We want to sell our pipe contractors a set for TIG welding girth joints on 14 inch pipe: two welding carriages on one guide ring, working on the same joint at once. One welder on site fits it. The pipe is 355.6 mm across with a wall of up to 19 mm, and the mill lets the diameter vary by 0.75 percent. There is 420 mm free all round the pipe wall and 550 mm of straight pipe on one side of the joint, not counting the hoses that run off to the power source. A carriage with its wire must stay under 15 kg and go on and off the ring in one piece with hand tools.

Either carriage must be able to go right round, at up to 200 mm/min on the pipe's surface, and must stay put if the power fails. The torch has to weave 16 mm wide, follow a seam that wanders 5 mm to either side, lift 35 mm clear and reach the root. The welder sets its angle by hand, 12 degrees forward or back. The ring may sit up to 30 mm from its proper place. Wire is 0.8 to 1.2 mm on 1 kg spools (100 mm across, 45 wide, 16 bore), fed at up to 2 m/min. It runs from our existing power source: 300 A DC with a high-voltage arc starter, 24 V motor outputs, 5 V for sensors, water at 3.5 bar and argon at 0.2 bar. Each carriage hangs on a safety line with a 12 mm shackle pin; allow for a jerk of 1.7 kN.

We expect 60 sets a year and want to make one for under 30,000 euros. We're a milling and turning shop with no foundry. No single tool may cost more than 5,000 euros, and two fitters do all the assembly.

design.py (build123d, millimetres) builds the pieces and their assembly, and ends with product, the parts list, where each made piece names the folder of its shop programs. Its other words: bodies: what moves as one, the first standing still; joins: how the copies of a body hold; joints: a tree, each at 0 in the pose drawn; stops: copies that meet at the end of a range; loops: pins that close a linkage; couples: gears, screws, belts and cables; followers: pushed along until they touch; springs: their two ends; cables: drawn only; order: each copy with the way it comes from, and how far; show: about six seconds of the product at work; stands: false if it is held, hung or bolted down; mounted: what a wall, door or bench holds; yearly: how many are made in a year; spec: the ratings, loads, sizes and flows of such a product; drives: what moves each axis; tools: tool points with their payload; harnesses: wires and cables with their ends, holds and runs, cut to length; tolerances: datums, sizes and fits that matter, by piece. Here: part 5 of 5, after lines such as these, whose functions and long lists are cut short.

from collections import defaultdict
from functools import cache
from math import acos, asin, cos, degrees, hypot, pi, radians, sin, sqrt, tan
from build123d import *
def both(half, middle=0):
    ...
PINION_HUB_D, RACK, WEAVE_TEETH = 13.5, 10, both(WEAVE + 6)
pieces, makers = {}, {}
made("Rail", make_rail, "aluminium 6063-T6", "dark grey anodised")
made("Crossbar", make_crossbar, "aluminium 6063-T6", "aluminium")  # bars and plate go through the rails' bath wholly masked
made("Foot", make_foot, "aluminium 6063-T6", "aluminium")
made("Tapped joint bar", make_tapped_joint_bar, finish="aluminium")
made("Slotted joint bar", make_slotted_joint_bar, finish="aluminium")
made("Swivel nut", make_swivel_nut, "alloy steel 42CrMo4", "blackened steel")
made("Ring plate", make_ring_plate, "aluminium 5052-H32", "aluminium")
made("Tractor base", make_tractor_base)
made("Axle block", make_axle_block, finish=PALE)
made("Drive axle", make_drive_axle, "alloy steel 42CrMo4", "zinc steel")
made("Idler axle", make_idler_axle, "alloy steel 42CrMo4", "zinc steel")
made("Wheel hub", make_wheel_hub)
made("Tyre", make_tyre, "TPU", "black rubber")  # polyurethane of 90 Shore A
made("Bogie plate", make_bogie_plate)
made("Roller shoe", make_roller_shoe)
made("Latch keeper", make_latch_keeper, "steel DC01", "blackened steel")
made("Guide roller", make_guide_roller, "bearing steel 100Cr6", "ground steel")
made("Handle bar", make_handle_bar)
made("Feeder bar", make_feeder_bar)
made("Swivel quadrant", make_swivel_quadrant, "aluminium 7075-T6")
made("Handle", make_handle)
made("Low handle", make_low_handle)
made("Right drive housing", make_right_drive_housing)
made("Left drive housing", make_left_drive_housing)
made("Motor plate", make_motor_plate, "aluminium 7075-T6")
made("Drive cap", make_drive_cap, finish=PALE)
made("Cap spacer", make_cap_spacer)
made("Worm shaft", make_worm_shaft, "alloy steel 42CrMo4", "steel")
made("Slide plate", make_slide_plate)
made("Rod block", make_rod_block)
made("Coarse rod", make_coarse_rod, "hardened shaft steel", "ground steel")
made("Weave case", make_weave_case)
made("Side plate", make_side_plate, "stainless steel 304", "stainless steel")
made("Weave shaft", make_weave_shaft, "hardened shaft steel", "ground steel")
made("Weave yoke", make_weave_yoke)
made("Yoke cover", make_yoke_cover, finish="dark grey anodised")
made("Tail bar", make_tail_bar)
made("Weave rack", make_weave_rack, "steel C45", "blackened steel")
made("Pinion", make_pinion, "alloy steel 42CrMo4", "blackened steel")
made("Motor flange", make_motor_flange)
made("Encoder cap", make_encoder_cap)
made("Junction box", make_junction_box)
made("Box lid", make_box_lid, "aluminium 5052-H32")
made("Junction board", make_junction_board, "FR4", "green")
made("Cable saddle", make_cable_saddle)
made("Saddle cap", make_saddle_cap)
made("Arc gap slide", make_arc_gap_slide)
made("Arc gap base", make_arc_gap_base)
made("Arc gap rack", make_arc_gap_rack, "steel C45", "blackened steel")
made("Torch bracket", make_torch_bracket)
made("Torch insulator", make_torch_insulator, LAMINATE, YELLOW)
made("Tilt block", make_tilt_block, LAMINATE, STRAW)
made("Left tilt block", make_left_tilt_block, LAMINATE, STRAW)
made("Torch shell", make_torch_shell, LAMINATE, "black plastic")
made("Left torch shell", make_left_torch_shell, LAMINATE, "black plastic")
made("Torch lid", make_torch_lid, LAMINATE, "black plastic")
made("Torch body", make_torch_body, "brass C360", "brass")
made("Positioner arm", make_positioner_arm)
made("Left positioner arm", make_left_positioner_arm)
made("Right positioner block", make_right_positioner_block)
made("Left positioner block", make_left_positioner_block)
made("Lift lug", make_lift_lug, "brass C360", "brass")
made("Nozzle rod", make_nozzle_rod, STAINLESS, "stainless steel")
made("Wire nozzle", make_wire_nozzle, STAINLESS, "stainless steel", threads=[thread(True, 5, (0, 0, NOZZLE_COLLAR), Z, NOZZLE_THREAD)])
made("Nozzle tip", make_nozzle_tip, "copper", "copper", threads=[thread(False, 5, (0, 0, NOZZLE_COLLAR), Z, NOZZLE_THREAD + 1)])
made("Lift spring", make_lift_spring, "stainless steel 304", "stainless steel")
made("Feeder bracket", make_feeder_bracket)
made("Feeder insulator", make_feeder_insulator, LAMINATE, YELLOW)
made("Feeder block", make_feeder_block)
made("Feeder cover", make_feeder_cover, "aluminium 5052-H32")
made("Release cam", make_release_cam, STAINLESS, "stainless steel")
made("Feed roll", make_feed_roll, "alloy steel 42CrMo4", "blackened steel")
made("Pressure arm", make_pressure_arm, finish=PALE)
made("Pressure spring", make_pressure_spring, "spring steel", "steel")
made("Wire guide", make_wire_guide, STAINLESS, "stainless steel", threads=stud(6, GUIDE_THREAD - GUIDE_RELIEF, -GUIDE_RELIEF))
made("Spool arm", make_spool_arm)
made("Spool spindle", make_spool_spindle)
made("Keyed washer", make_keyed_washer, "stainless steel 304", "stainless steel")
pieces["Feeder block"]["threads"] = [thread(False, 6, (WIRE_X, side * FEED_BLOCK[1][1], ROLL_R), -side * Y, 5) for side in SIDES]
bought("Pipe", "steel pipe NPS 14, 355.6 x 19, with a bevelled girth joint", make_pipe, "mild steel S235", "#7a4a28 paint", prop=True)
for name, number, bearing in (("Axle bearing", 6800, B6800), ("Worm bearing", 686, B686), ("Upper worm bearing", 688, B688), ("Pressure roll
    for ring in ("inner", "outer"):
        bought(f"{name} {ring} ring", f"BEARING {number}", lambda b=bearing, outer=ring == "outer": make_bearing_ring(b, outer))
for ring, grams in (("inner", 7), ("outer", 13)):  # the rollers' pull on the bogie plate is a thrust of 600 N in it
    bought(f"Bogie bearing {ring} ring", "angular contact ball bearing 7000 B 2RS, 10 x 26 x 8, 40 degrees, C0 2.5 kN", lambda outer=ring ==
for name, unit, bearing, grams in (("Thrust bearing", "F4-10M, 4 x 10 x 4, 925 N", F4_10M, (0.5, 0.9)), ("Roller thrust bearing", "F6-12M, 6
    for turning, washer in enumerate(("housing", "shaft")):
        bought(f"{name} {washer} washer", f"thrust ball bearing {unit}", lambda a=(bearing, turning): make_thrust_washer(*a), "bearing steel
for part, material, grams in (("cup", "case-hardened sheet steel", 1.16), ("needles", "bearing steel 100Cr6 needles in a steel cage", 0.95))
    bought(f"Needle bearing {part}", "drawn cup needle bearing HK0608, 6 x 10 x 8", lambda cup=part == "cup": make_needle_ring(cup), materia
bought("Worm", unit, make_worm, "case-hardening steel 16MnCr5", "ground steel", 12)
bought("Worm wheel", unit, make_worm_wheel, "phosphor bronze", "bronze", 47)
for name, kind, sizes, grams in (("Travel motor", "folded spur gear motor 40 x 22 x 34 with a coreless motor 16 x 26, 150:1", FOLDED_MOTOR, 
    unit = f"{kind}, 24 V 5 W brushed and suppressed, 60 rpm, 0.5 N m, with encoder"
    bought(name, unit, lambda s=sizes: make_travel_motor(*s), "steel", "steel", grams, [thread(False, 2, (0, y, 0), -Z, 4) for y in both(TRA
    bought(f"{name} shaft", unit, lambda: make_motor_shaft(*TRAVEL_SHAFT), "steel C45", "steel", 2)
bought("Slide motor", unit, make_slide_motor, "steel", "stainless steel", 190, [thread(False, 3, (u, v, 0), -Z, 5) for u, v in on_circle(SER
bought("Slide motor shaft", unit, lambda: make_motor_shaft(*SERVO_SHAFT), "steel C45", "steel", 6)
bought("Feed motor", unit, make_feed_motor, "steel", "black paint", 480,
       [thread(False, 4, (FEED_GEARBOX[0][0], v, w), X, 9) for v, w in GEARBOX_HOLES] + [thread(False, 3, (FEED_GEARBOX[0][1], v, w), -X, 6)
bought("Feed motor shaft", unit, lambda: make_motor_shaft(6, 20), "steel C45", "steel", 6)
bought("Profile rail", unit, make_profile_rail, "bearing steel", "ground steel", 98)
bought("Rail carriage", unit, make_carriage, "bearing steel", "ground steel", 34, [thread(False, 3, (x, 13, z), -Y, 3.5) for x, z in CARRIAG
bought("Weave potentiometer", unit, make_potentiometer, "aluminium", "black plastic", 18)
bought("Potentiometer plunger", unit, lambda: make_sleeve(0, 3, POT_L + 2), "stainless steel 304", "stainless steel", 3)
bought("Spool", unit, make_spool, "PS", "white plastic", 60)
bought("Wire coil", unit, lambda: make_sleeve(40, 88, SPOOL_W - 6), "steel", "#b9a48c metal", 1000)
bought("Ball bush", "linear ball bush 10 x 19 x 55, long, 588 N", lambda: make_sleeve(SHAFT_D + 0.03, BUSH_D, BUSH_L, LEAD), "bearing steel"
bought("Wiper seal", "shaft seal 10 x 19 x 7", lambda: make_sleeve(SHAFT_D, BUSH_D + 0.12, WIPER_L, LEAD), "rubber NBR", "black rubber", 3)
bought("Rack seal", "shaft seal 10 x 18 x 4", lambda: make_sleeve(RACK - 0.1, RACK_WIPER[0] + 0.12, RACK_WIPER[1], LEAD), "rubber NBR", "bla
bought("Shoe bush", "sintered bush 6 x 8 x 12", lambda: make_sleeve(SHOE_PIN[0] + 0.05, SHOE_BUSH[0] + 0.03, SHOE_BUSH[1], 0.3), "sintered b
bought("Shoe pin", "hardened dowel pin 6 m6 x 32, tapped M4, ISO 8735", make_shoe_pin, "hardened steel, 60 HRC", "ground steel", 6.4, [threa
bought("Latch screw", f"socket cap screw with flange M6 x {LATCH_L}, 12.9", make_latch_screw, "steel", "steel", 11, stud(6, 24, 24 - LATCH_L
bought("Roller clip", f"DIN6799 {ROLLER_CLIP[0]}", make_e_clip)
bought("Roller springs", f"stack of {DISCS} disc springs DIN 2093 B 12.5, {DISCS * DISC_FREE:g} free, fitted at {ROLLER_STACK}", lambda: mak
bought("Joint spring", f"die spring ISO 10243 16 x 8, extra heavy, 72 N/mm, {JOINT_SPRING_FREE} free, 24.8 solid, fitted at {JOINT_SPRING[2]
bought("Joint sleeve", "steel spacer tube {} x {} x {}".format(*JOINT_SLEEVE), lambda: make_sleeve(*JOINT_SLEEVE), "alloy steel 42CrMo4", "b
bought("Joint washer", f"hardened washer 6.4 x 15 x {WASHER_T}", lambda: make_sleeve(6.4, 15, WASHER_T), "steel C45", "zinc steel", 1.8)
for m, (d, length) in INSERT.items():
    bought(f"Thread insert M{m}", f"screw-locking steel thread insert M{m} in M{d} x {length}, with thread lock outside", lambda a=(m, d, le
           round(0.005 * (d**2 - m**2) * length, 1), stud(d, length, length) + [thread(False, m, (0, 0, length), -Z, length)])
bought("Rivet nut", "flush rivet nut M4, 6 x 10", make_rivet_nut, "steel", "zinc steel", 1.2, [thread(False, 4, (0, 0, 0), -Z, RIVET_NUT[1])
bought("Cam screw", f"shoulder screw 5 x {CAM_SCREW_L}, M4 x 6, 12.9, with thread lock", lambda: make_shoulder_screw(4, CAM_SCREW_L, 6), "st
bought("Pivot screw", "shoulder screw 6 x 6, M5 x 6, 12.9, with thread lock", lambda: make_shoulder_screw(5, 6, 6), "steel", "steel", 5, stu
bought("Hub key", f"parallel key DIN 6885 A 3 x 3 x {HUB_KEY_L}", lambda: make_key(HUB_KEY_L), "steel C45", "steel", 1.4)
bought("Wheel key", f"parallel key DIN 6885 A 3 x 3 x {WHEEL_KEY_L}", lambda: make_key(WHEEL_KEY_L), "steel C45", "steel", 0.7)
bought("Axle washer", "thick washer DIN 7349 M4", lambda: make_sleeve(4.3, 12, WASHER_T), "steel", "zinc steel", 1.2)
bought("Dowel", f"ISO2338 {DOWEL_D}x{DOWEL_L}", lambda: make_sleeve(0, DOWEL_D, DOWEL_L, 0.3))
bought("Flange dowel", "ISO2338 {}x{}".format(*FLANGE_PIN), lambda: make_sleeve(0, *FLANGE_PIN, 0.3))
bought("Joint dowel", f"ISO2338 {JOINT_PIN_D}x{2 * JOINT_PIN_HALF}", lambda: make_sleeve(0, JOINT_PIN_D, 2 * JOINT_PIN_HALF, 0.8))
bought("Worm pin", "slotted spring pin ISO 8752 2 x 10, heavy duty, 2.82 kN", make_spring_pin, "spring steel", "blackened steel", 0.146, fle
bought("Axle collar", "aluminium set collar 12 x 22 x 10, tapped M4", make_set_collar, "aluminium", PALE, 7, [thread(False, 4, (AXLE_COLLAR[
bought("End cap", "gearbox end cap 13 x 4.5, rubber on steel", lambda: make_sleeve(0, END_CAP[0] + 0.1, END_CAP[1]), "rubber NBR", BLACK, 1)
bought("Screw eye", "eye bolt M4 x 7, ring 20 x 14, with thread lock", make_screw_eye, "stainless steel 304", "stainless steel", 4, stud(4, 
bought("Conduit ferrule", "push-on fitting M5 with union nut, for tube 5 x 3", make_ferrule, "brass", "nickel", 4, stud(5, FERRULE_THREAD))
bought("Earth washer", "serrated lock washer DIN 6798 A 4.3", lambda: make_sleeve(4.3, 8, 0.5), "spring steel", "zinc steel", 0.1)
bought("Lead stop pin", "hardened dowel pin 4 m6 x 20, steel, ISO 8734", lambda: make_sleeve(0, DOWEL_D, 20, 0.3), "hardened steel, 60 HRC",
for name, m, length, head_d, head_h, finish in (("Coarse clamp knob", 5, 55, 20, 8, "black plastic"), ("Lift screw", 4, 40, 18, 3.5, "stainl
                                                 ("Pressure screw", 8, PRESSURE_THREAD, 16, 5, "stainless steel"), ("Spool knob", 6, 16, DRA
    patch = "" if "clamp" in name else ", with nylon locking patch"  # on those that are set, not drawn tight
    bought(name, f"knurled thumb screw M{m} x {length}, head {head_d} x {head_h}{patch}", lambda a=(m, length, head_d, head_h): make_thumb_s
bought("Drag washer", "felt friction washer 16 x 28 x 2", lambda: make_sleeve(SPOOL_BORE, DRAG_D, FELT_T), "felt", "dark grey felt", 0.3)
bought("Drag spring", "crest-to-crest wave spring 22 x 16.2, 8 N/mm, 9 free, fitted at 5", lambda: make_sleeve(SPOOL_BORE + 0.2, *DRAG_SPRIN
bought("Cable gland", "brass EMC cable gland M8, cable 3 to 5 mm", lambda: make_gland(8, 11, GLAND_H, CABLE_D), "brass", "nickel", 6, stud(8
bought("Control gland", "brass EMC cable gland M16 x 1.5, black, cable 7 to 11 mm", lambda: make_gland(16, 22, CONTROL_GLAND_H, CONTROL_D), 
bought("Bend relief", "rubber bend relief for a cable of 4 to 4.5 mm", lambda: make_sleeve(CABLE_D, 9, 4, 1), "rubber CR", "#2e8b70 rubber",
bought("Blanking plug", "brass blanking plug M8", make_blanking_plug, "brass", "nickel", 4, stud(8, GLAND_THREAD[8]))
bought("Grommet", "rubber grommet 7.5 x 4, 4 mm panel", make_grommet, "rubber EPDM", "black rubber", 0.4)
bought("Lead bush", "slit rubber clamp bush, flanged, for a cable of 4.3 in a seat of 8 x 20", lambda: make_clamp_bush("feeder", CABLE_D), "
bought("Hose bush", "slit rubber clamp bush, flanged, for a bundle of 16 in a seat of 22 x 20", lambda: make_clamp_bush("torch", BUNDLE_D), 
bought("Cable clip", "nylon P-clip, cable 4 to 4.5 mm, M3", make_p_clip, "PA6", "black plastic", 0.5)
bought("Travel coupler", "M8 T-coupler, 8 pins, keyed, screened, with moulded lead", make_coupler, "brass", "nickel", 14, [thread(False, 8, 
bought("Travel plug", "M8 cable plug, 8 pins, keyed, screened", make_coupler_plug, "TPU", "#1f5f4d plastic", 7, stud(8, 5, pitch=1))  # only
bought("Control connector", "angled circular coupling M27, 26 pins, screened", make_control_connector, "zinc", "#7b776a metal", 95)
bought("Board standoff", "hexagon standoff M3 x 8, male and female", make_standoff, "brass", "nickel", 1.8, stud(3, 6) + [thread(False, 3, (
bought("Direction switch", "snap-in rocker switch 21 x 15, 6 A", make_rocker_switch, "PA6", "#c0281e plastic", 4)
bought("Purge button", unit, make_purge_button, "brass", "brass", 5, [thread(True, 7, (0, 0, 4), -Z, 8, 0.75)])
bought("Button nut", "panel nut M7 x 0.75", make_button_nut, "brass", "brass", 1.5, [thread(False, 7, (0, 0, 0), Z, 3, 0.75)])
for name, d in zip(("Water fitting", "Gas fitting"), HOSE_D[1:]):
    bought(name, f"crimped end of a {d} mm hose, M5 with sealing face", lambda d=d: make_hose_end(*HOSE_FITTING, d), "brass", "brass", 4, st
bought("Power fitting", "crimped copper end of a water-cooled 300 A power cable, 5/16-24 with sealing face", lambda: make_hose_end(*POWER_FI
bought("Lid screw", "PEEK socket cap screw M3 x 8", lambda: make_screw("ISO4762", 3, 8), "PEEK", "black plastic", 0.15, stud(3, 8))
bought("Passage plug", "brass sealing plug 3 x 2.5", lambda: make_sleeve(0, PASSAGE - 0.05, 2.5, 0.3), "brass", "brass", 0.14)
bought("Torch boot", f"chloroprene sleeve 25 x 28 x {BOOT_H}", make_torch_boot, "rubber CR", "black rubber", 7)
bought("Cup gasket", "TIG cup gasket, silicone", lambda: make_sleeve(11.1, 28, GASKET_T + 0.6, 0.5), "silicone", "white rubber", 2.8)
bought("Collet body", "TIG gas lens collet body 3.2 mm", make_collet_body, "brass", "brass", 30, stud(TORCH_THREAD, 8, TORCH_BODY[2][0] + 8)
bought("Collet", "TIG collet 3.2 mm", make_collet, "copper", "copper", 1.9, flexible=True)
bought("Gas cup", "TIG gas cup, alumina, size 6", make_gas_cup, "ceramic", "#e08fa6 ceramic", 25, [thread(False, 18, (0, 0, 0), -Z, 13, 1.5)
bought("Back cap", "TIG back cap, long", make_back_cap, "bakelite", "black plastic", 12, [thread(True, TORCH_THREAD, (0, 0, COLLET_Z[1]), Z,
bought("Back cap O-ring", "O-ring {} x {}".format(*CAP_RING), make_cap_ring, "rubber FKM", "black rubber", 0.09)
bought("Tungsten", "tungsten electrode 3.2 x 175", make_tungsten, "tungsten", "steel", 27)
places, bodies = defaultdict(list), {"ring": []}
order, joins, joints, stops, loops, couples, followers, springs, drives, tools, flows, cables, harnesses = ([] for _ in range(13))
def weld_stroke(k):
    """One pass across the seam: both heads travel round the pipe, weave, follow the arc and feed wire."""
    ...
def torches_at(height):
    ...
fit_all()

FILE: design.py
product = {
    "name": "Orbital TIG pipe welding robot, two carriages on a guide ring",
    "yearly": 60,
    "pieces": pieces, "bodies": bodies, "joins": joins, "joints": joints, "stops": stops, "loops": loops, "couples": couples, "followers": followers,
    "springs": springs, "drives": drives, "tools": tools,
    # The programmable power source stands apart and is left out. It holds the supplies, the four servo amplifiers of each head,
    # their fuses, the arc starter, the gas valve, the cooler and the emergency stop, which cuts the amplifiers and the weld current.
    #   24 V PWM, 2 A peak each: travel (two motors in parallel), weave and arc gap by the control cable, J1, then J2, J3 and J4;
    #     wire feed by the feeder lead. No brakes: the worms and the gearheads hold.
    #   5 V, 0.25 A: by the control cable and J1 to the encoders (J2 to J4) and their RS-422 line drivers, the weave potentiometer (J5), the direction switch (J6)
    #     and the purge button (J7), whose signals return the same way. The feeder's encoder is fed by the feeder lead.
    #   Earth: by the control cable to the earth screw in the junction box; the board's standoffs join box and plate to the screens of the motor leads,
    #     and these to the motors' cases on tractor and slides.
    #   Datums: the arc gap is zeroed by touching the work at low current, and travel is counted from the start of each pass; a welder watches each head.
    #   Weld current, 300 A DC, electrode negative: the conductor in the water return of the torch bundle, which also gives the arc voltage.
    "cables": cables, "harnesses": harnesses, "order": order,
    "tolerances": {"Weave rack": {"features": [{"at": [x, WEAVE_TEETH[1] + RACK, 0], "place": 0.02} for x in both(RACK / 2)]}},  # the faces that lie in the slots
    "show": [torches_at(35), torches_at(0), *[weld_stroke(k) for k in range(1, 7)], torches_at(35)],
    "stands": False, "mounted": ["Pipe-1"],  # the pipe is the work, and lies on stands of its own; the joint bolts draw the feet onto it
    "spec": {"grams": 30600, "volts": 24, "flows": flows},  # two heads of 11.8 kg, two 1 kg spools, and the ring, estimated at 5 kg
}
